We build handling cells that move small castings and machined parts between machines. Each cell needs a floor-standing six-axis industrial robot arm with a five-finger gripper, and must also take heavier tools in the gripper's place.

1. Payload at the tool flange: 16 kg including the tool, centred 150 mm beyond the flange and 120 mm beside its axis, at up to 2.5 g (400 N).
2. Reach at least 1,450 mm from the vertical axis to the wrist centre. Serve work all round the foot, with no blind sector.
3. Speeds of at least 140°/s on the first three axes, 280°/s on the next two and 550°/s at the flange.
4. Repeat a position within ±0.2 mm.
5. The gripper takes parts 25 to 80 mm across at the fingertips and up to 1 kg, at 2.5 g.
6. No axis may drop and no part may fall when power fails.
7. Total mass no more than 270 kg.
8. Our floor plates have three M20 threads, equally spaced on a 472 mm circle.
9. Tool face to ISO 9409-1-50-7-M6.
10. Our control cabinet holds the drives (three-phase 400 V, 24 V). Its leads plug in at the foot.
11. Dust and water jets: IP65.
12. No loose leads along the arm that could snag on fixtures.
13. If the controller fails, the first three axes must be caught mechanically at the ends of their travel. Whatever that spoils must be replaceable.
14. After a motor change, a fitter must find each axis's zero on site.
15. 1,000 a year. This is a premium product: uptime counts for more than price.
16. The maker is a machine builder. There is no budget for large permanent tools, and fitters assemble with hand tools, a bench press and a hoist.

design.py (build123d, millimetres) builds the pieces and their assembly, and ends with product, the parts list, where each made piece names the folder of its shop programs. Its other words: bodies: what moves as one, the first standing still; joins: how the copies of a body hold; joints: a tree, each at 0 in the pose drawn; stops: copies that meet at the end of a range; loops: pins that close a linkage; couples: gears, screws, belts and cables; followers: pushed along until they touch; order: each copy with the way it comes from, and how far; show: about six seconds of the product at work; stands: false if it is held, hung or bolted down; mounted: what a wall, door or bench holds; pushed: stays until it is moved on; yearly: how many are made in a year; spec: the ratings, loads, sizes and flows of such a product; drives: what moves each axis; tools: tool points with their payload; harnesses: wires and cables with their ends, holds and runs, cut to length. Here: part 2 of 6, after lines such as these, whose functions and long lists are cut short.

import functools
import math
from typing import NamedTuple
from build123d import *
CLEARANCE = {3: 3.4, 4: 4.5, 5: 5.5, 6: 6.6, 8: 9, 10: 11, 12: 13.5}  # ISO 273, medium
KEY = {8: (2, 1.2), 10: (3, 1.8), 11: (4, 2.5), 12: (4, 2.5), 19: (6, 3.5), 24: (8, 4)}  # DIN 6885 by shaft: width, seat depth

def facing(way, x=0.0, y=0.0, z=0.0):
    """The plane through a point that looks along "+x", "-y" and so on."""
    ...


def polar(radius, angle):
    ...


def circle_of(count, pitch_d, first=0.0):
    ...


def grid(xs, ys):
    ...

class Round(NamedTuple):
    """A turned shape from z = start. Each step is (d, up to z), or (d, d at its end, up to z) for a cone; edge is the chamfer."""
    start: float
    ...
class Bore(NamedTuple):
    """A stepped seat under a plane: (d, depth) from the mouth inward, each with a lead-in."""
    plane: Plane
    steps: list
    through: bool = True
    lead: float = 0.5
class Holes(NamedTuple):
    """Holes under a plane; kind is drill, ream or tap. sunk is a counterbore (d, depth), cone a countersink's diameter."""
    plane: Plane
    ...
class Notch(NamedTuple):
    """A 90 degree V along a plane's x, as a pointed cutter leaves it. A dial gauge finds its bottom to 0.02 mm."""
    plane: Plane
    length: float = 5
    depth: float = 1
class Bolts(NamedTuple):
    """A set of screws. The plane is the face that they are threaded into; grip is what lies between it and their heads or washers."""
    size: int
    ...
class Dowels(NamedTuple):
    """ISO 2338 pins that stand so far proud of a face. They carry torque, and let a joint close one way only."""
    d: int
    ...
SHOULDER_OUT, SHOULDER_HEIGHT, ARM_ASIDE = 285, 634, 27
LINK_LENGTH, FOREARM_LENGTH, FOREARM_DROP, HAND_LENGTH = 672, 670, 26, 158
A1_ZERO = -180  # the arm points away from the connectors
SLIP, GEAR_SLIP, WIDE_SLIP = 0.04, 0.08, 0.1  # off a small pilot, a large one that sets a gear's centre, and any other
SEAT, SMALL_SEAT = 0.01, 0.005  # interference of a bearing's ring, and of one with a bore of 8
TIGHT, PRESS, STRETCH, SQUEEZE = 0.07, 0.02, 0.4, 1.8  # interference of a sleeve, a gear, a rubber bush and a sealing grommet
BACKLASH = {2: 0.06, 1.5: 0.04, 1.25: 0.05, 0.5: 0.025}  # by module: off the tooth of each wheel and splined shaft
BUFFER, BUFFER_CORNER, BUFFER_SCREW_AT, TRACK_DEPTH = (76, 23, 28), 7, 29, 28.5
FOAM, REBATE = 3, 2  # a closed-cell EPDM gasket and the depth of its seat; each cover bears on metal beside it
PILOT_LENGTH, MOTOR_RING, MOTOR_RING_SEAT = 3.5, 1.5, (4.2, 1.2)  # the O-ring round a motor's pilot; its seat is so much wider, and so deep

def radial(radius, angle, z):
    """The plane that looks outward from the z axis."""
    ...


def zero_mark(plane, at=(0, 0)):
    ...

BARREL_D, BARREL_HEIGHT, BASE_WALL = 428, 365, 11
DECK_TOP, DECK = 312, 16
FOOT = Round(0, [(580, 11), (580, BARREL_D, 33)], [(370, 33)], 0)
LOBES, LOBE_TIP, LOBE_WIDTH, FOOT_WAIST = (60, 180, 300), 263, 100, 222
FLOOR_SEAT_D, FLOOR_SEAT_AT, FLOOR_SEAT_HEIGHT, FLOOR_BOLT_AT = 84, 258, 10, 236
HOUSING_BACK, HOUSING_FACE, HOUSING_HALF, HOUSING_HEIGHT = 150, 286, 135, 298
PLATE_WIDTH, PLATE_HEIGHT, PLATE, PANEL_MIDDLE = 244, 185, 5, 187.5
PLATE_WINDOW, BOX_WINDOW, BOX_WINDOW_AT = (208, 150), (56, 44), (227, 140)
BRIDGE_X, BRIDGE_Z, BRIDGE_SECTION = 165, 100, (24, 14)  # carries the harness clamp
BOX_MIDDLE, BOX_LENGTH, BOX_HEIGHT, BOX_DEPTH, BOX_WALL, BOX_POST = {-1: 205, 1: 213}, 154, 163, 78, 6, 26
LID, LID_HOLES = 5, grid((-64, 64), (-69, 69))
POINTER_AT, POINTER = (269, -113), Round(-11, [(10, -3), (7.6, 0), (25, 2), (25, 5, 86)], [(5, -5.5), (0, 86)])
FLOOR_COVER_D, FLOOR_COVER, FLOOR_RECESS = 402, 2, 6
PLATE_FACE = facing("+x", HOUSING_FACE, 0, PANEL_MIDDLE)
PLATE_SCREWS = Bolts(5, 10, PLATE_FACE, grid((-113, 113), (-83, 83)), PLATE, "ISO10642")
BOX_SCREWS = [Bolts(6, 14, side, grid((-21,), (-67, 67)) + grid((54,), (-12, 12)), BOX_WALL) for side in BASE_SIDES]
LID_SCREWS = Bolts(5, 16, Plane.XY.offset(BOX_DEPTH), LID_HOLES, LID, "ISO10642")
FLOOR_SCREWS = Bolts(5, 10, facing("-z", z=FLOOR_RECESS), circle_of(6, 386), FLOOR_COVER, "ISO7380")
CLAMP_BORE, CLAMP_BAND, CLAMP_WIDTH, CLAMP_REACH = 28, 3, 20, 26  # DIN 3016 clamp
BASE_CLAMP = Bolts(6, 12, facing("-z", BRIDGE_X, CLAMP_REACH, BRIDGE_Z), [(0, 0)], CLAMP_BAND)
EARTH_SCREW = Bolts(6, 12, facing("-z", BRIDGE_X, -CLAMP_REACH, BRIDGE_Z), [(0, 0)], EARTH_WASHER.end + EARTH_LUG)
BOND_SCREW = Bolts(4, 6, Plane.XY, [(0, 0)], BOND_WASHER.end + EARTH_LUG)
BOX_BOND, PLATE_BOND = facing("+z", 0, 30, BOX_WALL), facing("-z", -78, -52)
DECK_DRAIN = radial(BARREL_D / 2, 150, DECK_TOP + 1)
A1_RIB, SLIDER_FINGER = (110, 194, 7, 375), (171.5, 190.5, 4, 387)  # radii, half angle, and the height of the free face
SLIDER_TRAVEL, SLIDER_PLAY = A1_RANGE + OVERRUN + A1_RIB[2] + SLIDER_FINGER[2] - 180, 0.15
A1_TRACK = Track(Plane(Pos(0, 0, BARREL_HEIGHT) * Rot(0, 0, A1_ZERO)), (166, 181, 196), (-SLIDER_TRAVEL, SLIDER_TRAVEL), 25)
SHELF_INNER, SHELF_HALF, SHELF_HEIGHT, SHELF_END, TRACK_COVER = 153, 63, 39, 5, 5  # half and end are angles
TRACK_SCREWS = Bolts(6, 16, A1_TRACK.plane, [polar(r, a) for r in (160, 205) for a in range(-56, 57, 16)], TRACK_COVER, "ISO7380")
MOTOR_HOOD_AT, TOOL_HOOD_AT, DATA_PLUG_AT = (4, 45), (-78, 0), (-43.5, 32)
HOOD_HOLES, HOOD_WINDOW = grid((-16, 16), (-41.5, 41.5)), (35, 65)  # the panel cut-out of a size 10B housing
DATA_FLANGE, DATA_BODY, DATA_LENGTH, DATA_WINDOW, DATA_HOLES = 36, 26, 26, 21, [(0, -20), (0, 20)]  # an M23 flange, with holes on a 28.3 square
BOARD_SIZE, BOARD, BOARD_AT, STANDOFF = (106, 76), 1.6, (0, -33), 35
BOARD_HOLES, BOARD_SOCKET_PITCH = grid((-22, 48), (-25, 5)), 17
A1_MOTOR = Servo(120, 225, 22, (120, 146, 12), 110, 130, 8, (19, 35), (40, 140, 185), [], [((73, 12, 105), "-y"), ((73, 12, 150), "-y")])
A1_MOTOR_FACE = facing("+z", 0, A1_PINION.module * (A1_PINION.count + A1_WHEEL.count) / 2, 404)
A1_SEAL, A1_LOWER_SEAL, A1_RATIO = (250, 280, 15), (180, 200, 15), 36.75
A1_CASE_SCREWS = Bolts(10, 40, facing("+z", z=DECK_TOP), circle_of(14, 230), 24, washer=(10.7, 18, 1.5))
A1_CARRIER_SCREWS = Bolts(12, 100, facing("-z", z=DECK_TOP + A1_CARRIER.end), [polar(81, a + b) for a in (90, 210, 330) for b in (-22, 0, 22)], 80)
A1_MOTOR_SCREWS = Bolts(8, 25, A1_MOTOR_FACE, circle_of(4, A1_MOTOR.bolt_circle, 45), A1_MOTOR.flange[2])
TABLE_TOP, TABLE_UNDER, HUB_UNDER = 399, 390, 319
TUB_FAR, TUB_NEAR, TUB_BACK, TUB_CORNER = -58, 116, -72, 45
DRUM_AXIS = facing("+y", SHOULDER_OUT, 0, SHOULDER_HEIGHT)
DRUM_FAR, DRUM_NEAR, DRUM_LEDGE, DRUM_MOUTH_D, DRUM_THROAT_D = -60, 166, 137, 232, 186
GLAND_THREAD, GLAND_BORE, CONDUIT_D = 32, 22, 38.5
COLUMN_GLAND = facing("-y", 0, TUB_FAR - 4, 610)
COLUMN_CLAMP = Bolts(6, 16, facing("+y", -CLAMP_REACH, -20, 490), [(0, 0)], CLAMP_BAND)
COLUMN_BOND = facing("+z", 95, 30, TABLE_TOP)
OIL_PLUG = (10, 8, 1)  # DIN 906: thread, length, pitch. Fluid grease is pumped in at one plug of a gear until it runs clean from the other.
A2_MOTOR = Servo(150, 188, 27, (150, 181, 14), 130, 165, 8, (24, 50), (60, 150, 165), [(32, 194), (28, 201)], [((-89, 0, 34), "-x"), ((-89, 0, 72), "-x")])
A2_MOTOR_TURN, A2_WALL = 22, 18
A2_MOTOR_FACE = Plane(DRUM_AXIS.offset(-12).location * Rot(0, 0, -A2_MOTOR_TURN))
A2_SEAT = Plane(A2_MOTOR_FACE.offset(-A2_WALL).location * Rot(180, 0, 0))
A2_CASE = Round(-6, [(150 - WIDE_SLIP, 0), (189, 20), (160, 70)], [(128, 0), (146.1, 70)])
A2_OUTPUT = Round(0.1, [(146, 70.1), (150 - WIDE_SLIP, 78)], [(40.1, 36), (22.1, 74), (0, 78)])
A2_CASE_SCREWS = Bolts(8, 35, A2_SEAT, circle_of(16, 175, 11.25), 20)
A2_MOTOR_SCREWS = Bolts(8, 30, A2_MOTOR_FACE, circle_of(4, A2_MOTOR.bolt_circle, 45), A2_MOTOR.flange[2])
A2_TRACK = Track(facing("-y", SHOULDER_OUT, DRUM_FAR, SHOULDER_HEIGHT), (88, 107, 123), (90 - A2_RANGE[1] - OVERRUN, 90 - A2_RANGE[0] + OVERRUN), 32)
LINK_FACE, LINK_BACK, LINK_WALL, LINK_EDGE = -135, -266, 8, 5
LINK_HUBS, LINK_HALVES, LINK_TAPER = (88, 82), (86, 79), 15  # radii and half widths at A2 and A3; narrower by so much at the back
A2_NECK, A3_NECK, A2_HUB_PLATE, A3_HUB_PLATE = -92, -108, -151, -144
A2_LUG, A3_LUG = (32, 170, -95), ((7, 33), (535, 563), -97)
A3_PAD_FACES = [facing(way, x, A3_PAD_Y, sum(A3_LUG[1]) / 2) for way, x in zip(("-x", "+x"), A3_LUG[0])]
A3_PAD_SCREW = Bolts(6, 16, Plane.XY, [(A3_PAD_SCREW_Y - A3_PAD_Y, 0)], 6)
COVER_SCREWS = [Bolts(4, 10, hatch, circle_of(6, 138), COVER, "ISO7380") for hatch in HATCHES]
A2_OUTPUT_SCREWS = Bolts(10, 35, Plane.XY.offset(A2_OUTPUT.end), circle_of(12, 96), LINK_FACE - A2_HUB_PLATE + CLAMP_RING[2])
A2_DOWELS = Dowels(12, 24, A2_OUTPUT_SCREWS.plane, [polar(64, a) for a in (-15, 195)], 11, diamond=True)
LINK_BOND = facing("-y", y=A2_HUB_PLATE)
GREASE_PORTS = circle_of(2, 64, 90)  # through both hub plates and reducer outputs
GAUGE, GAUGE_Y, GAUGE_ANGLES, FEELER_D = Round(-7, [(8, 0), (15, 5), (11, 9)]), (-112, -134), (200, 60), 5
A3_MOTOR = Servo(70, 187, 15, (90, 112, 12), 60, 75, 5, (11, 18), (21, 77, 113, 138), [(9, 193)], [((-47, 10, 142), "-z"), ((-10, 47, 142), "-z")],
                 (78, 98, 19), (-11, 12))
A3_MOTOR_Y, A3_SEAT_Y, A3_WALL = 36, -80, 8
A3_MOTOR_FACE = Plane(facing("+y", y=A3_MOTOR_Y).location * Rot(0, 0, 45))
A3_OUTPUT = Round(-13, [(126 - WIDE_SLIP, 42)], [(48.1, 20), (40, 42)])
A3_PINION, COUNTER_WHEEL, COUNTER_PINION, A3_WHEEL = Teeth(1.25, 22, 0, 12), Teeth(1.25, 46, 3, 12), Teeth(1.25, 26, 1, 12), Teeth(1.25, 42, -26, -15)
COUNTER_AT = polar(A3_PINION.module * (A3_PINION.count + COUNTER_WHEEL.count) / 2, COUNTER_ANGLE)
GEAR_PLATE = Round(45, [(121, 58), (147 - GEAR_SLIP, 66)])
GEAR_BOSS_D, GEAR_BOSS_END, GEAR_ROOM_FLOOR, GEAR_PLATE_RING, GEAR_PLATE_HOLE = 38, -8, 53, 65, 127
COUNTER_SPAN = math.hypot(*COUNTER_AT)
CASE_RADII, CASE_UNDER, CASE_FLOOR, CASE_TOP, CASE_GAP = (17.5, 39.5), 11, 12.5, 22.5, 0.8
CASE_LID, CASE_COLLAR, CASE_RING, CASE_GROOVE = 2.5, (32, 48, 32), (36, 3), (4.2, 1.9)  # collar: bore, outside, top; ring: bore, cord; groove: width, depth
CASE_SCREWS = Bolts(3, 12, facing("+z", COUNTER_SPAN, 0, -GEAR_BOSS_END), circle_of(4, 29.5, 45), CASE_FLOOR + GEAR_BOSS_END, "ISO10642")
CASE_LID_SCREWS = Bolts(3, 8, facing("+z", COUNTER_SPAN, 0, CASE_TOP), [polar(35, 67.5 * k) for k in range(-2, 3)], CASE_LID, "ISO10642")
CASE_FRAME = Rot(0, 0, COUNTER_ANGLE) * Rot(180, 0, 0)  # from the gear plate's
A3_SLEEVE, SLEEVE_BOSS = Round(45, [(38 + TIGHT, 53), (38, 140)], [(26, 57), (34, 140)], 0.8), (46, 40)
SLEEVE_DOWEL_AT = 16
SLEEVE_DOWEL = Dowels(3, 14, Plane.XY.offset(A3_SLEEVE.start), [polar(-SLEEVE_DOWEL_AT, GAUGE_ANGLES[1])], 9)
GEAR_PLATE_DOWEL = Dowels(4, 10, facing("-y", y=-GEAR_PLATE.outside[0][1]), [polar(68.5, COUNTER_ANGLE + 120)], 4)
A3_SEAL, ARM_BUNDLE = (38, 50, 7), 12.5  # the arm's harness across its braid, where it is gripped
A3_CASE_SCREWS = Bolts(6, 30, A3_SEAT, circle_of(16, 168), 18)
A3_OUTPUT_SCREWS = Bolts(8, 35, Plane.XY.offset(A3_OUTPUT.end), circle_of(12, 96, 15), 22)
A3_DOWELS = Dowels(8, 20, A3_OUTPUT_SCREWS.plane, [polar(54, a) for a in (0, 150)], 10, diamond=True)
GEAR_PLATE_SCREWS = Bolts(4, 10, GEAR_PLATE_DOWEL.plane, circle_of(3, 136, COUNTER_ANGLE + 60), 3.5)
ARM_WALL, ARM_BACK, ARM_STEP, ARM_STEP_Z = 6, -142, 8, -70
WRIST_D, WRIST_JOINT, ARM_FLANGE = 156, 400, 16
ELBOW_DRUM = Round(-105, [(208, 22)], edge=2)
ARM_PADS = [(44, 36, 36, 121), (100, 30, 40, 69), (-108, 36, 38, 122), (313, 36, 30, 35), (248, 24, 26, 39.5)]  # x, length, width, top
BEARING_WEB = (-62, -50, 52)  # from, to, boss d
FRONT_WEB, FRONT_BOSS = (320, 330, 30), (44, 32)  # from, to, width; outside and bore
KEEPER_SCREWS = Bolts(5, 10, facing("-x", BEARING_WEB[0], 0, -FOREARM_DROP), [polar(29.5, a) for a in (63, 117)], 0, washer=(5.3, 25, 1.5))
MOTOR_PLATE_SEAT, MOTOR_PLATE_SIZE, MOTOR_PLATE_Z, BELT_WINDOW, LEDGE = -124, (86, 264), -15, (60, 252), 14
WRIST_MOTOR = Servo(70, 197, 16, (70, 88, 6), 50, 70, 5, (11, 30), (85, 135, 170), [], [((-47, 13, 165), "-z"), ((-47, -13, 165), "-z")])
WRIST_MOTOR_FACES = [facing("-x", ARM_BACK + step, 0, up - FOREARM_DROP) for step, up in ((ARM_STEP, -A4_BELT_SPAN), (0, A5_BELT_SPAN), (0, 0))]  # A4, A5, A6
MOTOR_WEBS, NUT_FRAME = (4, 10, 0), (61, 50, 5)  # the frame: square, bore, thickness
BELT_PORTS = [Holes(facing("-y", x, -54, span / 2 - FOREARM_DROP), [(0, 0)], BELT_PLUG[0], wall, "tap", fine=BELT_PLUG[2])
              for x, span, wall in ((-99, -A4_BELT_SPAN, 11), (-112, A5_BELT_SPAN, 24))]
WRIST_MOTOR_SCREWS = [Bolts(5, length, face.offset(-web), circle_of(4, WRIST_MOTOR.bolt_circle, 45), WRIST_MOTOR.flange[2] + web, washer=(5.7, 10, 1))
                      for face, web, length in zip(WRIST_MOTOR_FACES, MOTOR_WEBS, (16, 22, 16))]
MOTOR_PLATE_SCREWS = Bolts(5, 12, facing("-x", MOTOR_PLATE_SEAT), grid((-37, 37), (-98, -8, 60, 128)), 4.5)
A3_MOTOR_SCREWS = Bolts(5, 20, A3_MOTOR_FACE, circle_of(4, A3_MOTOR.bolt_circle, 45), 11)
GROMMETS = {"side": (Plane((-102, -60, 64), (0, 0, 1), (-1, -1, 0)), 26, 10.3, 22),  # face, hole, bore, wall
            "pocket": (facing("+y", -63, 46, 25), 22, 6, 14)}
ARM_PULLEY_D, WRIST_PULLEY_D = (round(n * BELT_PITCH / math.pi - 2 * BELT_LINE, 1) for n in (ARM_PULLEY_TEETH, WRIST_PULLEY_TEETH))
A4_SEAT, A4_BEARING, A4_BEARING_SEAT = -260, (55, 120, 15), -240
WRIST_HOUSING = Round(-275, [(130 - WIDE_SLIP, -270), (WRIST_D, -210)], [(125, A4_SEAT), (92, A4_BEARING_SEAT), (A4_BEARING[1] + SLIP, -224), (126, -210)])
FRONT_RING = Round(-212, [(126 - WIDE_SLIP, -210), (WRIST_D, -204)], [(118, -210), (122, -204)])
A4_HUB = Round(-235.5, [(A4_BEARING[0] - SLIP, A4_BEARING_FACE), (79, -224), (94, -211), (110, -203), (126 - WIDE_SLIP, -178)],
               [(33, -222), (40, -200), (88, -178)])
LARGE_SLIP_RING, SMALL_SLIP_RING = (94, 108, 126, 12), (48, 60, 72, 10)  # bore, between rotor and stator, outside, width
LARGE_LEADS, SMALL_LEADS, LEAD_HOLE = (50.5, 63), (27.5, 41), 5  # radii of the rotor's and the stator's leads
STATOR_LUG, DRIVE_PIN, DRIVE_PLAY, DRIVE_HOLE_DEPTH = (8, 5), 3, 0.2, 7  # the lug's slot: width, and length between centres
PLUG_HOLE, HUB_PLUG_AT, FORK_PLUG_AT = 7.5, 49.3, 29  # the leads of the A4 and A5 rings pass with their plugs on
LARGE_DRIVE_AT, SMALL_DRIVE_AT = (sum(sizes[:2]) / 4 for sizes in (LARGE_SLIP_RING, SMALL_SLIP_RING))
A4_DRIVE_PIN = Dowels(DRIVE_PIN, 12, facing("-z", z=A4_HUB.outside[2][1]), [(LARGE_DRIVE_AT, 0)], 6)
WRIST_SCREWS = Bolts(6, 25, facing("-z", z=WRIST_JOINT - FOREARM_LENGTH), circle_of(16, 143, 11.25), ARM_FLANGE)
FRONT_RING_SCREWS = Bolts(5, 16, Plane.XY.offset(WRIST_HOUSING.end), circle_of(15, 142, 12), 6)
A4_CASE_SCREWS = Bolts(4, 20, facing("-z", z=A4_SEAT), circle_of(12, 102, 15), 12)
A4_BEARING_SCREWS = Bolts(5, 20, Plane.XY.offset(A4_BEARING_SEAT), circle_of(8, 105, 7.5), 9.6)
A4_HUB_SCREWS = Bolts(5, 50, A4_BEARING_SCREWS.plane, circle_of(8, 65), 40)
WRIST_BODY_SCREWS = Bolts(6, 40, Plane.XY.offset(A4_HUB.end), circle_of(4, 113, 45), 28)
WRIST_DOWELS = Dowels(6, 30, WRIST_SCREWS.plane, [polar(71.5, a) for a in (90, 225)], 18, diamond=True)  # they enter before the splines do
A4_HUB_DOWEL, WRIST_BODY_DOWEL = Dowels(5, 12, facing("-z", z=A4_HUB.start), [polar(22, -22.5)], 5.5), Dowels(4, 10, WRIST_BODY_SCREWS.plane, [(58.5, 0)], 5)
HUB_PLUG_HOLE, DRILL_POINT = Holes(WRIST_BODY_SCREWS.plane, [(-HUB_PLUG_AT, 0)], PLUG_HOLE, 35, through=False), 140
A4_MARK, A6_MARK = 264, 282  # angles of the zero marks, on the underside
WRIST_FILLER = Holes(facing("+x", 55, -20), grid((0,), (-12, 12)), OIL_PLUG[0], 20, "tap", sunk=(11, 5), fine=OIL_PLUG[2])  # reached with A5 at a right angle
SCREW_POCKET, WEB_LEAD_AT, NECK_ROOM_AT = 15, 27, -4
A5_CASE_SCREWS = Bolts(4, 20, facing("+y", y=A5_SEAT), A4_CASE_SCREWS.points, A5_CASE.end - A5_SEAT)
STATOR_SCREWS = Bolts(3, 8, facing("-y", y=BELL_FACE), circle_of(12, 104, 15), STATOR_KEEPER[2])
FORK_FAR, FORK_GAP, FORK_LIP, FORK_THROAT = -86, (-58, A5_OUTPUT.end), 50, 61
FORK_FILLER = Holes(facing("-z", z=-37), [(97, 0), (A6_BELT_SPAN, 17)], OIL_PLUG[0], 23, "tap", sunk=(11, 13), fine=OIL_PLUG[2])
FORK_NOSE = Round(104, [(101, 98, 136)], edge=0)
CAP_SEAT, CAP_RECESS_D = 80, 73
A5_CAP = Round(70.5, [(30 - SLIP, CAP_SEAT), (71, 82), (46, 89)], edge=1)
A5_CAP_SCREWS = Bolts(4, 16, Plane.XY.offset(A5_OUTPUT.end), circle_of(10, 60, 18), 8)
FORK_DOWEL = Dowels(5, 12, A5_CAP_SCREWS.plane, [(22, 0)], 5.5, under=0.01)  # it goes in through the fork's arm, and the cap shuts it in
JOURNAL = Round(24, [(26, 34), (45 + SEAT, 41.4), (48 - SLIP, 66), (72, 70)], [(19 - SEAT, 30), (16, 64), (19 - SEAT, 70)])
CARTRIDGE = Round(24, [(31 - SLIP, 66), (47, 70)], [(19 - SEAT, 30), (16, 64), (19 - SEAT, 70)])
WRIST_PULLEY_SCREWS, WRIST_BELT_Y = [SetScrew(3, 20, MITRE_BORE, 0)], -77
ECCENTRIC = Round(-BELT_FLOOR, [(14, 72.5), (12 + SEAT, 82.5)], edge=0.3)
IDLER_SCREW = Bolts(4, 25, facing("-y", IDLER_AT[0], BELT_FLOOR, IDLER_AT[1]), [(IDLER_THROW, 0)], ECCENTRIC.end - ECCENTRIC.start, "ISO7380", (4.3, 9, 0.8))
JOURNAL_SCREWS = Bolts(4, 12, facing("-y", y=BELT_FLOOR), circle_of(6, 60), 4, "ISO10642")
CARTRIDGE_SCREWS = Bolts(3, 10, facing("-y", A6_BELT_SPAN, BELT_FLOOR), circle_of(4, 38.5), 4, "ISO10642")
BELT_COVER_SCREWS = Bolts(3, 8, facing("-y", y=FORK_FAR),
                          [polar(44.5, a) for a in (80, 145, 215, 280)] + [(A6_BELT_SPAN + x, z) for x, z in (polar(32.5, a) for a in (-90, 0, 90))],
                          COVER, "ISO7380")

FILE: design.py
A6_OUTPUT = Round(116.1, [(62, 134), (46, 141)], [(14.1, 124), (0, 137), (12, 141)])
A6_INPUT, A6_RATIO = Round(95.5, [(8, 108.5), (14, 123.9)], edge=0.3), 50
NOSE_BORE = 93.5
NOSE_RING = Round(135, [(NOSE_BORE - SLIP, 136.2), (98, 93, 147)], [(72, 145), (65, 147)])
A6_LEAD_ANGLE = 153.5
NOSE_SCREWS = Bolts(3, 25, facing("+x", 129), circle_of(14, 80, 12), 18)
TOOL_FLANGE = Round(-20, [(12 - SLIP, -17), (48, -11), (63, 0)], [(0, -10.5), (31.5, 0)])  # ISO 9409-1-50-7-M6
FLANGE_CIRCLE = circle_of(8, 50)
FLANGE_SCREWS = Bolts(5, 16, Plane.XY.offset(A6_OUTPUT.end), circle_of(6, 22), 6.5)
FLANGE_DOWEL = Dowels(4, 10, facing("-z", z=A6_OUTPUT.end - HAND_LENGTH), [polar(19, -22.5)], 5.5)
FLANGE_LEAD_ANGLE = 112.5
A6_DRIVE_PIN = Dowels(DRIVE_PIN, 12, facing("-z", z=TOOL_FLANGE.outside[1][1]), [polar(-SMALL_DRIVE_AT, -FLANGE_LEAD_ANGLE)], 6)

# ---------------------------------------------------------------- gripper, from the tool flange; fingers as (radius, z)

FINGERS, GRIPPER_D = 5, 88
ADAPTER = Round(-5, [(31.5 - SLIP, 0), (70, 8), (GRIPPER_D, 45)], [(0, 8), (63, 45)])
MOUNT = Round(43, [(63 - SLIP, 45), (GRIPPER_D, 54)], [(22, 54)])
GUIDE_D, GUIDE_SEAT, GUIDE_LENGTH = 10, 12, 20  # the extender's stem slides in a plain bush
STEM_WIPER = (GUIDE_D, 16, 4)  # bore, outside, width; it lies over the bush and keeps water out
PALM = Round(52, [(22 - SLIP, 54), (GRIPPER_D, 87)], [(GUIDE_SEAT, 87)])
PALM_FACE, GUIDE_TOP, GUIDE_REACH, POST_FROM, BONE = 62, 79, 25, 33, 8
GUIDE_END = GUIDE_TOP - STEM_WIPER[2]
GUIDE_BUSH = Round(GUIDE_END - GUIDE_LENGTH, [(GUIDE_SEAT + TIGHT, GUIDE_END)], [(GUIDE_D, GUIDE_END)], 0.3)
ACTUATOR_SQUARE, ACTUATOR_LENGTH, ACTUATOR_SOCKET = 42, 34, (6, 24, 16)  # NEMA 17
ACTUATOR_ROD = Round(24, [(6, 58), (4, 64)], edge=0.3)
EXTENDER = Round(58, [(GUIDE_D - 2 * SLIP, 87.5), (48, 96.5)], edge=0.3)
KNUCKLE_PINS, EXTENDER_PIN, TENDON_PIN = [(38, 70), (38, 82), (38, 94)], (20, 92), (20, 108)
PIN_D, PIN_HEAD, LINK_PLATE, LINK_PLAY, LINK_WIDTH = 4, (8, 1.2), 2, 0.1, 10
BONE_OUTLINE = [(43, 89, 4.5), (43, 114, 0.5), (15.5, 114, 5), (15.5, 104, 4), (27, 101, 4), (34, 89, 4.5)]
TIP_WIDTH, TIP_DRAFT, LINER_WALL = 11, 0.75, 1.3
TIP_OUTLINE = [(25, 114), (43, 114), (43, 104), (47, 104), (47, 116), [(45, 142), (34.5, 167)], (31.6, 166)]
PAD_FACE = [(23.2, 115), (30, 165.5)]  # the ribbed rubber that touches the work
TIP_WINDOW = [(28.5, 117, 2), (44, 117, 2), (43, 143, 30), (34, 162, 1.6)]
TIP_RIDGES, TIP_SCREW_Z, TIP_PARTING = 11, 109, Plane.XY.offset(-TIP_WIDTH / 2)
TIP_KEY_AT, TIP_KEY, TIP_KEY_PLAY = (28.8, 110.2), (5.6, 3.6), 0.2  # head and neck of a key that ties the tip's heel to the bone
GRIP_RANGE = (-5.8, 4)
ADAPTER_SCREWS = Bolts(6, 12, Plane.XY, FLANGE_CIRCLE[1::2], 4.5, "ISO7380")
MOUNT_SCREWS = Bolts(4, 12, Plane.XY.offset(ADAPTER.end), circle_of(FINGERS, 76), 4.5)
PALM_SCREWS = Bolts(4, 10, Plane.XY.offset(MOUNT.end), circle_of(FINGERS, 56, 36), 3)
ACTUATOR_SCREWS = Bolts(3, 12, Plane.XY.offset(MOUNT.start), grid((-15.5, 15.5), (-15.5, 15.5)), 7.5)
TIP_SCREW = Bolts(3, 10, facing("+x", 43, TIP_SCREW_Z), [(0, 0)], 4, "ISO7380")

# ---------------------------------------------------------------- seats and holes of each piece

BASE_CUTS = [
    Bore(A1_CASE_SCREWS.plane, [(206, DECK), (A1_LOWER_SEAL[1], DECK + A1_LOWER_SEAL[2])], lead=1), A1_CASE_SCREWS.tapped(DECK),
    Bore(facing("-z"), [(FLOOR_COVER_D + 2, FLOOR_RECESS)], False, 0), FLOOR_SCREWS.tapped(), BASE_CLAMP.tapped(BRIDGE_SECTION[1]),
    EARTH_SCREW.tapped(BRIDGE_SECTION[1]), TRACK_SCREWS.tapped(), A1_TRACK.screws().tapped(SHELF_HEIGHT - TRACK_DEPTH),
    Holes(facing("-z"), [polar(FLOOR_BOLT_AT, a) for a in LOBES], 22, FLOOR_SEAT_HEIGHT),
    Holes(facing("-z"), [polar(215, a) for a in (90, 270)], 12, 14, through=False),  # floor pins
    Holes(facing("+z", z=HOUSING_HEIGHT), [POINTER_AT], 10, BASE_WALL, "tap"),
    PLATE_SCREWS.tapped(), *[screws.tapped(BASE_WALL) for screws in BOX_SCREWS], Holes(DECK_DRAIN, [(0, 0)], 8, BASE_WALL + 6)]
BOX_END = facing("+x", BOX_LENGTH / 2)
MOTOR_HOOD_FACE = Plane(BOX_END.location * Pos(*MOTOR_HOOD_AT) * Rot(0, 0, -90))
DATA_PLUG_FACE = Plane(BOX_END.location * Pos(*DATA_PLUG_AT))
MOTOR_HOOD_SCREWS, TOOL_HOOD_SCREWS = (Bolts(4, 12, facing("-z"), HOOD_HOLES, wall) for wall in (BOX_WALL, PLATE))
DATA_PLUG_SCREWS = Bolts(3, 10, facing("-z"), DATA_HOLES, BOX_WALL)
BOARD_POSTS = [(BOARD_AT[0] + x, BOARD_AT[1] + y) for x, y in BOARD_HOLES]
BOARD_SCREWS = Bolts(3, 6, Plane.XY.offset(BOX_WALL + STANDOFF), BOARD_POSTS, BOARD)
BOX_CUTS = [LID_SCREWS.tapped(), BOX_SCREWS[0].passing(facing("-z"), BOX_WALL)]
MOTOR_BOX_CUTS = [*BOX_CUTS, MOTOR_HOOD_SCREWS.passing(MOTOR_HOOD_FACE, BOX_WALL),
                  BOND_SCREW._replace(plane=-BOX_BOND.offset(-BOX_WALL)).tapped(BOX_WALL)]
DATA_BOX_CUTS = [*BOX_CUTS, DATA_PLUG_SCREWS.passing(DATA_PLUG_FACE, BOX_WALL), Holes(DATA_PLUG_FACE, [(0, 0)], DATA_WINDOW, BOX_WALL),
                 Holes(facing("-z"), [(x, -y) for x, y in BOARD_POSTS], 3, BOX_WALL, "tap")]
PLATE_CUTS = [PLATE_SCREWS.passing(Plane.XY.offset(PLATE), PLATE), BOND_SCREW._replace(plane=PLATE_BOND).tapped(PLATE)]
LID_CUTS = [LID_SCREWS.passing(Plane.XY.offset(LID), LID)]
A1_FILLER = Holes(facing("+z", z=TABLE_TOP), [(48, -24), (-44, 5)], OIL_PLUG[0], 15, "tap", fine=OIL_PLUG[2])
MOTOR_RING_SEATS = [Bore(face, [(motor.pilot + MOTOR_RING_SEAT[0], MOTOR_RING_SEAT[1])], False, 0)
                    for face, motor in ((A1_MOTOR_FACE, A1_MOTOR), (A2_MOTOR_FACE, A2_MOTOR))]

COLUMN_CUTS = [
    Bore(facing("-z", z=HUB_UNDER), [(A1_SEAL[1], A1_SEAL[2]), (256, 34), (186, 41), (138, 65), (45, TABLE_TOP - HUB_UNDER)], lead=1),
    A1_CARRIER_SCREWS.tapped(), Bore(A1_MOTOR_FACE, [(A1_MOTOR.pilot, 5), (50, 51)]), A1_MOTOR_SCREWS.tapped(20), A1_FILLER,
    Bore(facing("-y", SHOULDER_OUT, DRUM_FAR, SHOULDER_HEIGHT), [(194, 30), (150, 37), (A2_MOTOR.pilot, 30 + A2_WALL)], lead=1),
    A2_CASE_SCREWS.tapped(A2_WALL), A2_MOTOR_SCREWS._replace(plane=A2_SEAT).tapped(A2_WALL),
    A2_TRACK.screws().tapped(), BOND_SCREW._replace(plane=COLUMN_BOND).tapped(),
    Holes(Plane(Pos(0, 0, TABLE_TOP) * Rot(0, 0, -A1_ZERO)), [POINTER_AT], 5, TABLE_TOP - TABLE_UNDER, "ream"),  # over the pointer's tip at A1's zero
    Holes(DRUM_AXIS.offset(DRUM_LEDGE), circle_of(2, 206, 90), 16, 10),
    Holes(COLUMN_GLAND, [(0, 0)], GLAND_THREAD, 12, "tap", fine=1.5),
    Holes(facing("-y", -CLAMP_REACH, TUB_FAR, COLUMN_CLAMP.plane.origin.Z), [(0, 0)], 6, 38, "tap", sunk=(8, 22))]
GAUGE_FACES = [Plane((x, y, hub + z), x_dir=(0, 1, 0), z_dir=(x, 0, z))
               for hub, y, (x, z) in zip((0, LINK_LENGTH), GAUGE_Y, map(polar, (r + 2 for r in LINK_HUBS), GAUGE_ANGLES))]
A2_MARK = Notch(radial(A2_CASE.outside[2][0] / 2, GAUGE_ANGLES[0] - A2_MOTOR_TURN, A2_OUTPUT.end + LINK_FACE - GAUGE_Y[0]))
A3_MARK = Notch(radial(A3_SEAL[0] / 2, 0, -GAUGE_Y[1]))
A3_SLEEVE_CUTS = [SLEEVE_DOWEL._replace(points=[(-SLEEVE_DOWEL_AT, 0)]).mates(SLEEVE_DOWEL.plane), A3_MARK]
LINK_FILLERS = [Holes(facing("+y", 0, y, z), GREASE_PORTS, OIL_PLUG[0], wall, "tap", fine=OIL_PLUG[2])
                for y, z, wall in ((LINK_FACE, 0, LINK_FACE - A2_HUB_PLATE), (A3_SEAT_Y - A3_OUTPUT.end, LINK_LENGTH, A3_OUTPUT_SCREWS.grip))]
LINK_CUTS = [
    Bore(facing("+y", y=A2_NECK), [(164, 37), (150, A2_NECK - LINK_FACE)], False, 1), A2_OUTPUT_SCREWS.passing(LINK_FILLERS[0].plane, LINK_FILLERS[0].depth),
    Bore(facing("+y", 0, A3_NECK, LINK_LENGTH), [(153, 9), (126, 14), (A3_SEAL[1], 14 + A3_SEAL[2]), (42, A3_NECK - A3_HUB_PLATE)], lead=1),
    A3_OUTPUT_SCREWS.passing(LINK_FILLERS[1].plane, A3_OUTPUT_SCREWS.grip), *LINK_FILLERS, *[screws.tapped() for screws in COVER_SCREWS],
    BOND_SCREW._replace(plane=LINK_BOND).tapped(), A2_DOWELS.mates(facing("-y", y=LINK_FACE)),
    A3_DOWELS.mates(facing("-y", 0, A3_SEAT_Y - A3_OUTPUT.end, LINK_LENGTH))]
LINK_SIDE_HOLES = [Holes(GAUGE_FACES[0], [(0, 0)], 8, 8.5, "tap"), Holes(GAUGE_FACES[1], [(0, 0)], 8, 10, "tap", False),
                   Holes(GAUGE_FACES[1], [(0, 0)], FEELER_D, 64), A3_PAD_SCREW._replace(plane=A3_PAD_FACES[1]).tapped(A3_LUG[0][1] - A3_LUG[0][0])]
FOREARM_CUTS = [
    Bore(facing("-y", y=ELBOW_DRUM.start), [(184, 25), (150, 42), (147, 47)], False, 1), A3_CASE_SCREWS.tapped(), GEAR_PLATE_SCREWS.tapped(),
    GEAR_PLATE_DOWEL.seats(), Bore(A3_MOTOR_FACE, [(A3_MOTOR.pilot, A3_WALL)]), A3_MOTOR_SCREWS.tapped(A3_WALL),
    Bore(facing("+x", WRIST_JOINT, 0, -FOREARM_DROP), [(130, 8)], False, 1), WRIST_SCREWS.passing(facing("+x", WRIST_JOINT, 0, -FOREARM_DROP), ARM_FLANGE),
    Bore(facing("-x", BEARING_WEB[0], 0, -FOREARM_DROP), [(37 - SEAT, 7), (34, BEARING_WEB[1] - BEARING_WEB[0])]), MOTOR_PLATE_SCREWS.tapped(),
    KEEPER_SCREWS.tapped(BEARING_WEB[1] - BEARING_WEB[0]), Bore(facing("+x", FRONT_WEB[1], 0, -FOREARM_DROP), [(FRONT_BOSS[1], FRONT_WEB[1] - FRONT_WEB[0])]),
    WRIST_DOWELS.mates(facing("-x", WRIST_JOINT, 0, -FOREARM_DROP))._replace(depth=ARM_FLANGE, through=True), *BELT_PORTS,
    *[Holes(face, [(0, 0)], hole, wall + 1) for face, hole, _, wall in GROMMETS.values()],
    *[Holes(facing("+z", x, 0, top), grid((0,), (-9, 9)), 4, 3, through=False) for x, _, _, top in ARM_PADS[2:4]]]
MOTOR_PLATE_CUTS = [
    Bore(WRIST_MOTOR_FACES[2], [(WRIST_MOTOR.pilot, MOTOR_PLATE_SEAT - ARM_BACK)]), WRIST_MOTOR_SCREWS[2].tapped(MOTOR_PLATE_SEAT - ARM_BACK),
    *[MOTOR_PLATE_SCREWS._replace(points=[p for p in MOTOR_PLATE_SCREWS.points if (-p[1] < ARM_STEP_Z) == bool(step)])
      .passing(facing("-x", ARM_BACK + step), 18 - step, 18 - step - MOTOR_PLATE_SCREWS.grip) for step in (0, ARM_STEP)]]
NUT_FRAME_CUTS = [WRIST_MOTOR_SCREWS[0]._replace(plane=Plane.XY.offset(NUT_FRAME[2])).tapped(NUT_FRAME[2])]
GEAR_PLATE_CUTS = [
    Bore(Plane.XY.offset(GEAR_PLATE.end), [(A3_WHEEL.tip + 5, 13), (A3_SEAL[0], 21), (A3_SLEEVE.inside[0][0], GEAR_PLATE.end - SLEEVE_BOSS[1])]),
    Bore(facing("+z", *COUNTER_AT, GEAR_PLATE.end), [(COUNTER_PINION.tip + 2, 13), (22 - SEAT, 19), (19, 70)]),
    Bore(facing("-z", *COUNTER_AT, GEAR_BOSS_END), [(22 - SEAT, 4)], False), GEAR_PLATE_SCREWS.passing(Plane.XY.offset(GEAR_PLATE.end), 8, 4.5),
    CASE_SCREWS._replace(plane=Plane(CASE_FRAME * CASE_SCREWS.plane.location)).tapped(), SLEEVE_DOWEL.seats()._replace(through=True),
    GEAR_PLATE_DOWEL.mates(Plane.XY.offset(GEAR_PLATE.outside[0][1]))]
GEAR_CASE_CUTS = [Bore(facing("-z", COUNTER_SPAN, 0, -GEAR_BOSS_END), [(22, 2), (19, CASE_SCREWS.grip)], lead=0.3),  # the bearing centres the case
                  CASE_SCREWS.passing(CASE_SCREWS.plane.offset(CASE_SCREWS.grip), CASE_SCREWS.grip), CASE_LID_SCREWS.tapped()]
CASE_LID_CUTS = [Bore(Plane.XY.offset(CASE_COLLAR[2]), [(CASE_COLLAR[0], CASE_COLLAR[2] - CASE_TOP)]),
                 CASE_LID_SCREWS.passing(CASE_LID_SCREWS.plane.offset(CASE_LID), CASE_LID)]
STATOR_SEATS = [Plane.XY.offset(WRIST_HOUSING.inside[2][1]), STATOR_SCREWS.plane.offset(-SMALL_SLIP_RING[3]),  # A4, A5, A6, with the lug on -x
                Plane((0, 0, NOSE_RING.inside[0][1]), polar(-1, A6_LEAD_ANGLE), (0, 0, -1))]
WRIST_HOUSING_CUTS = [WRIST_SCREWS.tapped(), FRONT_RING_SCREWS.tapped(), A4_CASE_SCREWS.tapped(), A4_BEARING_SCREWS.tapped(), WRIST_DOWELS.seats(),
                      Holes(STATOR_SEATS[0], [(-LARGE_LEADS[1], 0)], 4.2, 40, through=False)]
FRONT_RING_CUTS = [FRONT_RING_SCREWS.passing(Plane.XY.offset(FRONT_RING.end), FRONT_RING_SCREWS.grip), zero_mark(Plane.XY.offset(FRONT_RING.end), polar(66, A4_MARK))]
A4_HUB_CUTS = [A4_HUB_SCREWS.passing(Plane.XY.offset(-200), A4_HUB_SCREWS.grip - A4_BEARING[2]), WRIST_BODY_SCREWS.tapped(),
               HUB_PLUG_HOLE, WRIST_BODY_DOWEL.seats(), A4_DRIVE_PIN.seats(),
               A4_HUB_DOWEL.seats(), zero_mark(radial(63, A4_MARK, -199))]
WRIST_BODY_CUTS = [
    Bore(facing("-x", -181), [(126, 3)], False), Bore(facing("-x", -66), [(40, 10)]),
    WRIST_BODY_SCREWS.passing(facing("-x", A4_HUB.end), WRIST_BODY_SCREWS.grip),
    Holes(facing("-x", -66), [(-WEB_LEAD_AT, 0)], PLUG_HOLE, 13), Bore(A5_CASE_SCREWS.plane, [(90, 35.5)], False), A5_CASE_SCREWS.tapped(),
    Bore(STATOR_SCREWS.plane, [(SMALL_SLIP_RING[2], 10), (58 - PRESS, 18), (54, 23)]), STATOR_SCREWS.tapped(),
    Holes(STATOR_SEATS[1], [(-SMALL_LEADS[1], 0)], PLUG_HOLE, 13),
    WRIST_BODY_DOWEL.mates(facing("+x", A4_HUB.end)), WRIST_FILLER, zero_mark(facing("-z", 0, -47, -58.2))]
FORK_LEAD = polar(SMALL_LEADS[1], A6_LEAD_ANGLE)
FORK_LEAD_X, FORK_LEAD_HOLE = 104, 4.5
FORK_CUTS = [
    Bore(facing("+y", y=92), [(CAP_RECESS_D, 92 - CAP_SEAT), (30, 92 - FORK_GAP[1])]), Bore(JOURNAL_SCREWS.plane, [(48, 8)]), JOURNAL_SCREWS.tapped(8),
    Bore(CARTRIDGE_SCREWS.plane, [(31, 58)], False), CARTRIDGE_SCREWS.tapped(), BELT_COVER_SCREWS.tapped(), IDLER_SCREW.tapped(8),
    Bore(facing("+x", FORK_NOSE.end), [(NOSE_BORE, 7), (72, 23), (62, 30), (34, 46)], False), NOSE_SCREWS.tapped(),
    Holes(NOSE_SCREWS.plane, [FORK_LEAD], LEAD_HOLE, 28, through=False),
    Holes(facing("-y", FORK_LEAD_X, FORK_FAR, FORK_LEAD[1]), [(0, 0)], FORK_LEAD_HOLE, 50, through=False),
    FORK_DOWEL.mates(facing("+y", y=FORK_GAP[1]), CAP_SEAT - FORK_GAP[1]), FORK_FILLER, zero_mark(facing("-z", 0, -62, -55.1))]
A5_CAP_CUTS = [A5_CAP_SCREWS.passing(Plane.XY.offset(A5_CAP.outside[1][1]), A5_CAP.outside[1][1] - CAP_SEAT)]
FORK_CUTS.append(A5_CAP_SCREWS.passing(facing("+y", y=CAP_SEAT), CAP_SEAT - FORK_GAP[1]))
JOURNAL_CUTS = [JOURNAL_SCREWS.passing(Plane.XY.offset(JOURNAL.end), 4), Holes(Plane.XY.offset(JOURNAL.end), [(0, FORK_PLUG_AT)], PLUG_HOLE, 4),
                Holes(Plane.XY.offset(JOURNAL.end), [(0, -SMALL_DRIVE_AT)], DRIVE_PIN, 4, "ream")]
FORK_CUTS += [Holes(JOURNAL_SCREWS.plane, [(0, FORK_PLUG_AT)], PLUG_HOLE, 8), Holes(JOURNAL_SCREWS.plane, [(0, -SMALL_DRIVE_AT)], CLEARANCE[DRIVE_PIN], 8)]
CARTRIDGE_CUTS = [CARTRIDGE_SCREWS.passing(Plane.XY.offset(CARTRIDGE.end), 4)]
WRIST_PULLEY_CUTS = [cut for screw in WRIST_PULLEY_SCREWS
                     for cut in (Holes(screw.at(WRIST_PULLEY_D / 2), [(0, 0)], 3.1, (WRIST_PULLEY_D - screw.hub) / 2, through=False), screw.tapped())]
ECCENTRIC_CUTS = [IDLER_SCREW.passing(Plane.XY.offset(ECCENTRIC.end), IDLER_SCREW.grip)]
NOSE_RING_CUTS = [NOSE_SCREWS.passing(Plane.XY.offset(NOSE_RING.end), NOSE_RING.end - NOSE_RING.start),
                  zero_mark(Plane.XY.offset(NOSE_RING.end), polar(39, A6_MARK))]
FLANGE_LEAD = polar(SMALL_LEADS[0], FLANGE_LEAD_ANGLE)
TOOL_FLANGE_CUTS = [Holes(Plane.XY, FLANGE_CIRCLE[1:], 6, 10, "tap", False), Holes(Plane.XY, FLANGE_CIRCLE[:1], 6, 7, "ream", False),
                    FLANGE_SCREWS.passing(Plane.XY.offset(TOOL_FLANGE.inside[0][1]), FLANGE_SCREWS.grip), Holes(Plane.XY, [FLANGE_LEAD], LEAD_HOLE, 11),
                    FLANGE_DOWEL.seats(), A6_DRIVE_PIN.seats(), zero_mark(radial(31.5, A6_MARK, -8))]
ADAPTER_CUTS = [Holes(Plane.XY.offset(8), ADAPTER_SCREWS.points, CLEARANCE[6], 8, sunk=(12, 8 - ADAPTER_SCREWS.grip)),
                Holes(facing("-z"), FLANGE_CIRCLE[:1], 6, 8, "ream"), MOUNT_SCREWS.tapped()]
MOUNT_CUTS = [MOUNT_SCREWS.passing(PALM_SCREWS.plane, 9, 4.5), PALM_SCREWS.tapped(11), ACTUATOR_SCREWS.passing(PALM_SCREWS.plane, 11, 3.5)]
FINGER_PLANES = [Plane(Rot(0, 0, 360 * k / FINGERS) * Plane.XZ.location) for k in range(FINGERS)]
PALM_CUTS = [PALM_SCREWS.passing(Plane.XY.offset(PALM_FACE), 8, 5), Bore(Plane.XY.offset(GUIDE_TOP), [STEM_WIPER[1:]], False, 0.3),
             *[Holes(plane.offset(BONE / 2), KNUCKLE_PINS[:2], PIN_D, BONE, "ream") for plane in FINGER_PLANES]]
EXTENDER_CUTS = [Holes(facing("-z", z=EXTENDER.start), [(0, 0)], 4, 8, "tap", False),
                 *[Holes(plane.offset(BONE / 2), [EXTENDER_PIN], PIN_D, BONE, "ream") for plane in FINGER_PLANES]]
BONE_CUTS = [Holes(Plane.XY.offset(BONE / 2 - LINK_PLAY), [KNUCKLE_PINS[2], TENDON_PIN], PIN_D, BONE - 2 * LINK_PLAY, "ream"), TIP_SCREW.tapped()]
TIP_CUTS = [TIP_SCREW.passing(TIP_SCREW.plane.offset(TIP_SCREW.grip), TIP_SCREW.grip)]

# ---------------------------------------------------------------- sketches and features

def outline(corners):
    """A closed sketch. A third number rounds a corner; a list of two points is an arc, a longer one a spline."""
    last, edges = corners[0][:2], []
    for corner in [*corners[1:], last]:
        if isinstance(corner, list):
            edges.append(Edge.make_three_point_arc(last, *corner) if len(corner) == 2 else Edge.make_spline([last, *corner]))
        elif math.dist(last, corner[:2]) > 1e-6:
            edges.append(Edge.make_line(last, corner[:2]))
        last = corner[-1] if isinstance(corner, list) else corner[:2]
    with BuildSketch() as sketch:
        add(Face(Wire(edges)))
        for x, y, radius in (c for c in corners if isinstance(c, tuple) and len(c) == 3):
            fillet(sketch.vertices().sort_by_distance((x, y, 0))[0], radius)
    return sketch.sketch


def oblong(width, height, radius=0.0, at=(0, 0), turn=0.0):
    with BuildSketch() as sketch:
        with Locations(at):
            if radius:
                RectangleRounded(width, height, radius, rotation=turn)
            else:
                Rectangle(width, height, rotation=turn)
    return sketch.sketch


def discs(d, points=((0, 0),)):
    with BuildSketch() as sketch:
        with Locations(*points):
            Circle(d / 2)
    return sketch.sketch


def lozenge(first, second, span):
    """Two circles of these radii, span apart along x, and their tangents."""
    lean = math.degrees(math.acos((first - second) / span))
    (x0, y0), (x1, y1) = polar(first, lean), polar(second, lean)
    return outline([(x0, y0), [(-first, 0), (x0, -y0)], (span + x1, -y1), [(span + second, 0), (span + x1, y1)]])


def sector(inner, outer, first, last):
    """A part of a ring, anticlockwise between two angles."""
    middle = (first + last) / 2
    return outline([polar(inner, first), polar(outer, first), [polar(outer, middle), polar(outer, last)], polar(inner, last),
                    [polar(inner, middle), polar(inner, first)]])


def square_ended(inner, outer, first, last, beyond, corner=0):
    """A part of a ring whose ends are parallel to the radii at two angles, and so far beyond them."""
    (start, inner_start), (end, inner_end) = ([polar(r, angle + side * math.degrees(math.asin(beyond / r))) for r in (outer, inner)]
                                              for angle, side in ((first, -1), (last, 1)))
    with BuildSketch() as sketch:
        add(outline([inner_start, start, [polar(outer, (first + last) / 2), end], inner_end, [polar(inner, (first + last) / 2), inner_start]]))
        if corner:
            fillet(sketch.vertices(), corner)
    return sketch.sketch


def channel(track, stock=0):
    """A stop's track, with a wall square behind each buffer, or with stock its cored groove."""
    (inner, _, outer), (first, last) = track.radii, track.ends
    return square_ended(inner + stock, outer - stock, first - track.reach, last + track.reach, BUFFER[0] / 2 - stock, BUFFER_CORNER)


def striker(track, inner, outer, middle=0):
    """What runs in a track; its ends meet the buffers flat."""
    return square_ended(inner, outer, middle - track.reach, middle + track.reach, -BUFFER[0] / 2)


def tooth_half_angle(module, count, radius, thinner):
    """Half the angle that a 20 degree involute tooth spans at a radius."""
    pressure, pitch_r = math.radians(20), module * count / 2
    local = math.acos(min(pitch_r * math.cos(pressure) / radius, 1))
    return math.degrees((math.pi * module / 2 - thinner) / (2 * pitch_r) + math.tan(pressure) - pressure - math.tan(local) + local)


def toothed(teeth, socket=False):
    """A spur gear or spline with a tooth on +x, or the broached socket that takes it."""
    module, count = teeth[:2]
    pitch_r, thinner = module * count / 2, 0 if socket else BACKLASH[module]
    root, tip = pitch_r - 1.25 * module, pitch_r + (1.2 if socket else 1) * module
    foot = max(root, pitch_r * math.cos(math.radians(20)))
    flank = [(r, tooth_half_angle(module, count, r, thinner)) for r in (root, foot, (foot + pitch_r) / 2, pitch_r, (pitch_r + tip) / 2, tip)]
    corners = []
    for k in range(count):
        up, down = ([polar(r, 360 * k / count + side * half) for r, half in flank] for side in (-1, 1))
        down.reverse()
        corners += [*up, *down] if socket else [*up[:2], up[2:4], up[4:], down[0], down[1:3], down[3:5], down[5]]
    return outline(corners)


def star(width):
    """One arm for each finger, with a cutter's radius between them."""
    with BuildSketch() as sketch:
        with PolarLocations(GUIDE_REACH / 2, FINGERS):
            Rectangle(GUIDE_REACH, width)
        fillet(sketch.vertices().sort_by_distance((0, 0, 0))[:FINGERS], 4)
    return sketch.sketch


def slab(sketch, start, end, plane=Plane.XY, mode=Mode.ADD):
    """Extrudes a sketch between two heights over a plane."""
    extrude(plane.offset(start) * sketch, end - start, dir=plane.z_dir, mode=mode)


def across(sketch, y0, y1, mode=Mode.ADD):
    """Extrudes a side view (x, z) from y0 to y1."""
    slab(sketch, -y1, -y0, Plane.XZ, mode)


def spun(corners, plane=Plane.XY, mode=Mode.ADD):
    """Revolves an (r, z) outline about a plane's normal."""
    revolve(plane.location * Plane.XZ.location * outline(corners), Axis(plane.origin, plane.z_dir), mode=mode)


def turned(shape, plane=Plane.XY, mode=Mode.ADD):
    spun(shape.contour() + shape.contour(inner=True)[::-1], plane, mode)


def machine(cuts):
    """Cuts seats, notches and holes."""
    down = dict(align=(Align.CENTER, Align.CENTER, Align.MAX), mode=Mode.SUBTRACT)
    for cut in cuts:
        if isinstance(cut, Bore):
            corners, top = [(0, 0)], 0
            for d, depth in cut.steps:
                corners += [(d / 2 + cut.lead, -top), (d / 2, -top - cut.lead), (d / 2, -depth)]
                top = depth
            spun([*corners, (0, -top)], cut.plane, Mode.SUBTRACT)
            continue
        if isinstance(cut, Notch):
            vee = outline([(0, -cut.depth), (cut.depth, 0), (-cut.depth, 0)])
            slab(vee, -cut.length / 2, cut.length / 2, Plane(cut.plane.location * Plane.YZ.location), Mode.SUBTRACT)
            with Locations(*[cut.plane.location * Pos(side * cut.length / 2, 0) for side in (-1, 1)]):
                Cone(0, cut.depth, cut.depth, **down)
            continue
        with Locations(*[cut.plane.location * Pos(*point) for point in cut.points]):
            Cylinder(cut.d / 2, cut.depth, **down)
            if cut.drilled_depth > cut.depth:
                Cylinder((cut.d - (cut.pitch if cut.kind == "tap" else 0.2)) / 2, cut.drilled_depth, **down)
            if cut.sunk:
                Cylinder(cut.sunk[0] / 2, cut.sunk[1], **down)
            if cut.cone:
                Cone(cut.d / 2, cut.cone / 2, (cut.cone - cut.d) / 2, **down)


def keyway_reach(d):
    width, seat = KEY[d]
    return d / 2 - seat + width + 0.2


def keyway(d, start, end):
    """A hub's keyway, toward +x."""
    slab(oblong(keyway_reach(d), KEY[d][0], at=(keyway_reach(d) / 2, 0)), start, end, mode=Mode.SUBTRACT)


def key_outline(d, middle, length):
    with BuildSketch() as sketch:
        with Locations((0, middle)):
            SlotOverall(length, KEY[d][0], rotation=90)
    return sketch.sketch


def key(d, middle, length, mode=Mode.ADD):
    """A parallel key on a shaft's +x side, or its seat."""
    width, seat = KEY[d]
    slab(key_outline(d, middle, length), d / 2 - seat, d / 2 - seat + width, Plane.YZ, mode)


def hobbed(teeth):
    """Cuts the gaps of a gear or spline into the blank."""
    slab(discs(teeth.tip + 2) - toothed(teeth), teeth.start, teeth.end, mode=Mode.SUBTRACT)


def round_piece(shape, cuts=()):
    with BuildPart() as piece:
        turned(shape)
        machine(cuts)
    return piece.part


def flat_piece(sketch, thickness, cuts=()):
    with BuildPart() as piece:
        extrude(sketch, thickness, dir=(0, 0, 1))
        machine(cuts)
    return piece.part


def ring(bore, outside, width):
    return round_piece(Round(0, [(outside, width)], [(bore, width)], 0.3))


def rebate(seal, plane):
    """Cuts the seat of a gasket; a seal is its outline and its opening."""
    slab(seal[0], -REBATE, 0, plane, Mode.SUBTRACT)


def gasket(seal):
    return flat_piece(seal[0] - seal[1], FOAM)


def tapped(set_screws):
    return [screw.tapped() for screw in set_screws]


# ---------------------------------------------------------------- base

def floor_seal():
    return discs(FOOT.inside[0][0] + 8), discs(FOOT.inside[0][0])


def plate_seal():
    return oblong(PLATE_WINDOW[0] + 14, PLATE_WINDOW[1] + 14, 19), oblong(*PLATE_WINDOW, 12)


def box_seal():
    """Under a box, round its window and all of its screws."""
    opening = oblong(91, 146, 3, (17.5, 0))
    return oblong(103, 158, 9, (17.5, 0)) - opening, opening


def box_room(wider=0):
    """The room between a box's walls and its four corner posts."""
    reach = 3.5 + BOX_POST / 2
    with BuildSketch() as room:
        Rectangle(BOX_LENGTH - 2 * (BOX_WALL - wider), BOX_HEIGHT - 2 * (BOX_WALL - wider))
        with Locations(*[(x + math.copysign(reach, x), y + math.copysign(reach, y)) for x, y in LID_HOLES]):
            RectangleRounded(2 * (BOX_POST - wider), 2 * (BOX_POST - wider), BOX_POST / 2 - wider, mode=Mode.SUBTRACT)
        fillet(room.vertices().sort_by_distance((0, 0, 0))[-8:], 3.5 if wider else 2)
    return room.sketch


def lid_seal():
    return box_room(4), box_room()


@functools.cache
def base_casting():
    with BuildPart() as base:
        lobes = []
        for angle in LOBES:
            tips = [tuple(Vector(LOBE_TIP, side * LOBE_WIDTH / 2).rotate(Axis.Z, a))[:2] for side, a in ((-1, angle), (1, angle), (-1, angle + 120))]
            lobes += [tips[0], tips[1], [polar(FOOT_WAIST, angle + 60), tips[2]]]
        slab(outline(lobes), 0, FOOT.end)
        turned(FOOT, mode=Mode.INTERSECT)
        slab(discs(FLOOR_SEAT_D, [polar(FLOOR_SEAT_AT, a) for a in LOBES]), FLOOR_SEAT_HEIGHT, FOOT.end, mode=Mode.SUBTRACT)
        length, middle = HOUSING_FACE - HOUSING_BACK, ((HOUSING_FACE + HOUSING_BACK) / 2, 0)
        slab(oblong(length, 2 * HOUSING_HALF, 3, middle), 0, HOUSING_HEIGHT)
        slab(discs(BARREL_D), 0, BARREL_HEIGHT)
        inner, under = BARREL_D / 2 - BASE_WALL, DECK_TOP - DECK
        mouth, seat = FOOT.inside[0][0] / 2, A1_SEAL[0] / 2 + 3
        spun([(0, 0), (mouth, 0), (mouth, 22), (inner, 28, 6), (inner, under, 8), (0, under)], mode=Mode.SUBTRACT)
        spun([(0, DECK_TOP), (seat, DECK_TOP), (seat + 3, DECK_TOP - 4), (inner, DECK_TOP - 4, 6), (inner, BARREL_HEIGHT), (0, BARREL_HEIGHT)],
             mode=Mode.SUBTRACT)
        slab(discs(A1_LOWER_SEAL[1] + 18), under - A1_LOWER_SEAL[2], under)
        slab(sector(SHELF_INNER, inner + 2, -SHELF_HALF, SHELF_HALF), -SHELF_HEIGHT, 0, A1_TRACK.plane)
        for start in (-SHELF_HALF, SHELF_HALF - SHELF_END):
            slab(sector(SHELF_INNER, inner + 2, start, start + SHELF_END), under + 6 - BARREL_HEIGHT, -SHELF_HEIGHT, A1_TRACK.plane)
        room = oblong(2 * (HOUSING_HALF - BASE_WALL), HOUSING_HEIGHT - BASE_WALL - 34, 6, (0, (HOUSING_HEIGHT - BASE_WALL + 34) / 2))
        slab(room, HOUSING_BACK, HOUSING_FACE - BASE_WALL, Plane.YZ, Mode.SUBTRACT)
        sump = oblong(length - 2 * BASE_WALL, 2 * (HOUSING_HALF - BASE_WALL - 1), at=middle) - discs(BARREL_D)
        slab(sump, BASE_WALL + 1, 42, mode=Mode.SUBTRACT)
        slab(oblong(*PLATE_WINDOW, 12), -BASE_WALL, 0, PLATE_FACE, Mode.SUBTRACT)
        across(oblong(*BOX_WINDOW, 10, BOX_WINDOW_AT), -HOUSING_HALF, HOUSING_HALF, Mode.SUBTRACT)
        across(oblong(*BRIDGE_SECTION, 2, (BRIDGE_X, BRIDGE_Z + BRIDGE_SECTION[1] / 2)), 2 - HOUSING_HALF, HOUSING_HALF - 2)
    return base.part


def machined(casting, cuts, *seals, track=None):
    with BuildPart() as piece:
        add(casting)
        if track:
            slab(channel(track), -TRACK_DEPTH, 0, track.plane, Mode.SUBTRACT)
        machine(cuts)
        for seal, plane in seals:
            rebate(seal, plane)
    return piece.part


def make_base():
    return machined(base_casting(), BASE_CUTS, (floor_seal(), FLOOR_SCREWS.plane), (plate_seal(), PLATE_FACE), track=A1_TRACK)


def slider_outlines():
    """The stop slider's foot and its finger."""
    (inner, _, outer), (*radii, half, _) = A1_TRACK.radii, SLIDER_FINGER
    return striker(A1_TRACK, inner + SLIDER_PLAY, outer - SLIDER_PLAY), sector(*radii, -half, half)


def make_stop_slider():
    foot, finger = slider_outlines()
    with BuildPart() as slider:
        slab(foot, -TRACK_DEPTH, -2 * SLIDER_PLAY)
        slab(finger, -2 * SLIDER_PLAY, SLIDER_FINGER[3] - BARREL_HEIGHT)
    return slider.part


def track_cover_blank():
    inner, outer, half, _ = SLIDER_FINGER
    slot = square_ended(inner - 0.5, outer + 0.5, -SLIDER_TRAVEL - half, SLIDER_TRAVEL + half, 0.6 * BUFFER[0], 2)
    return sector(SHELF_INNER, BARREL_D / 2 - 1, -SHELF_HALF, SHELF_HALF) - slot - discs(CLEARANCE[6], TRACK_SCREWS.points)


def make_track_cover():
    return flat_piece(track_cover_blank(), TRACK_COVER)


def box_outline():
    return oblong(BOX_LENGTH, BOX_HEIGHT, 3)
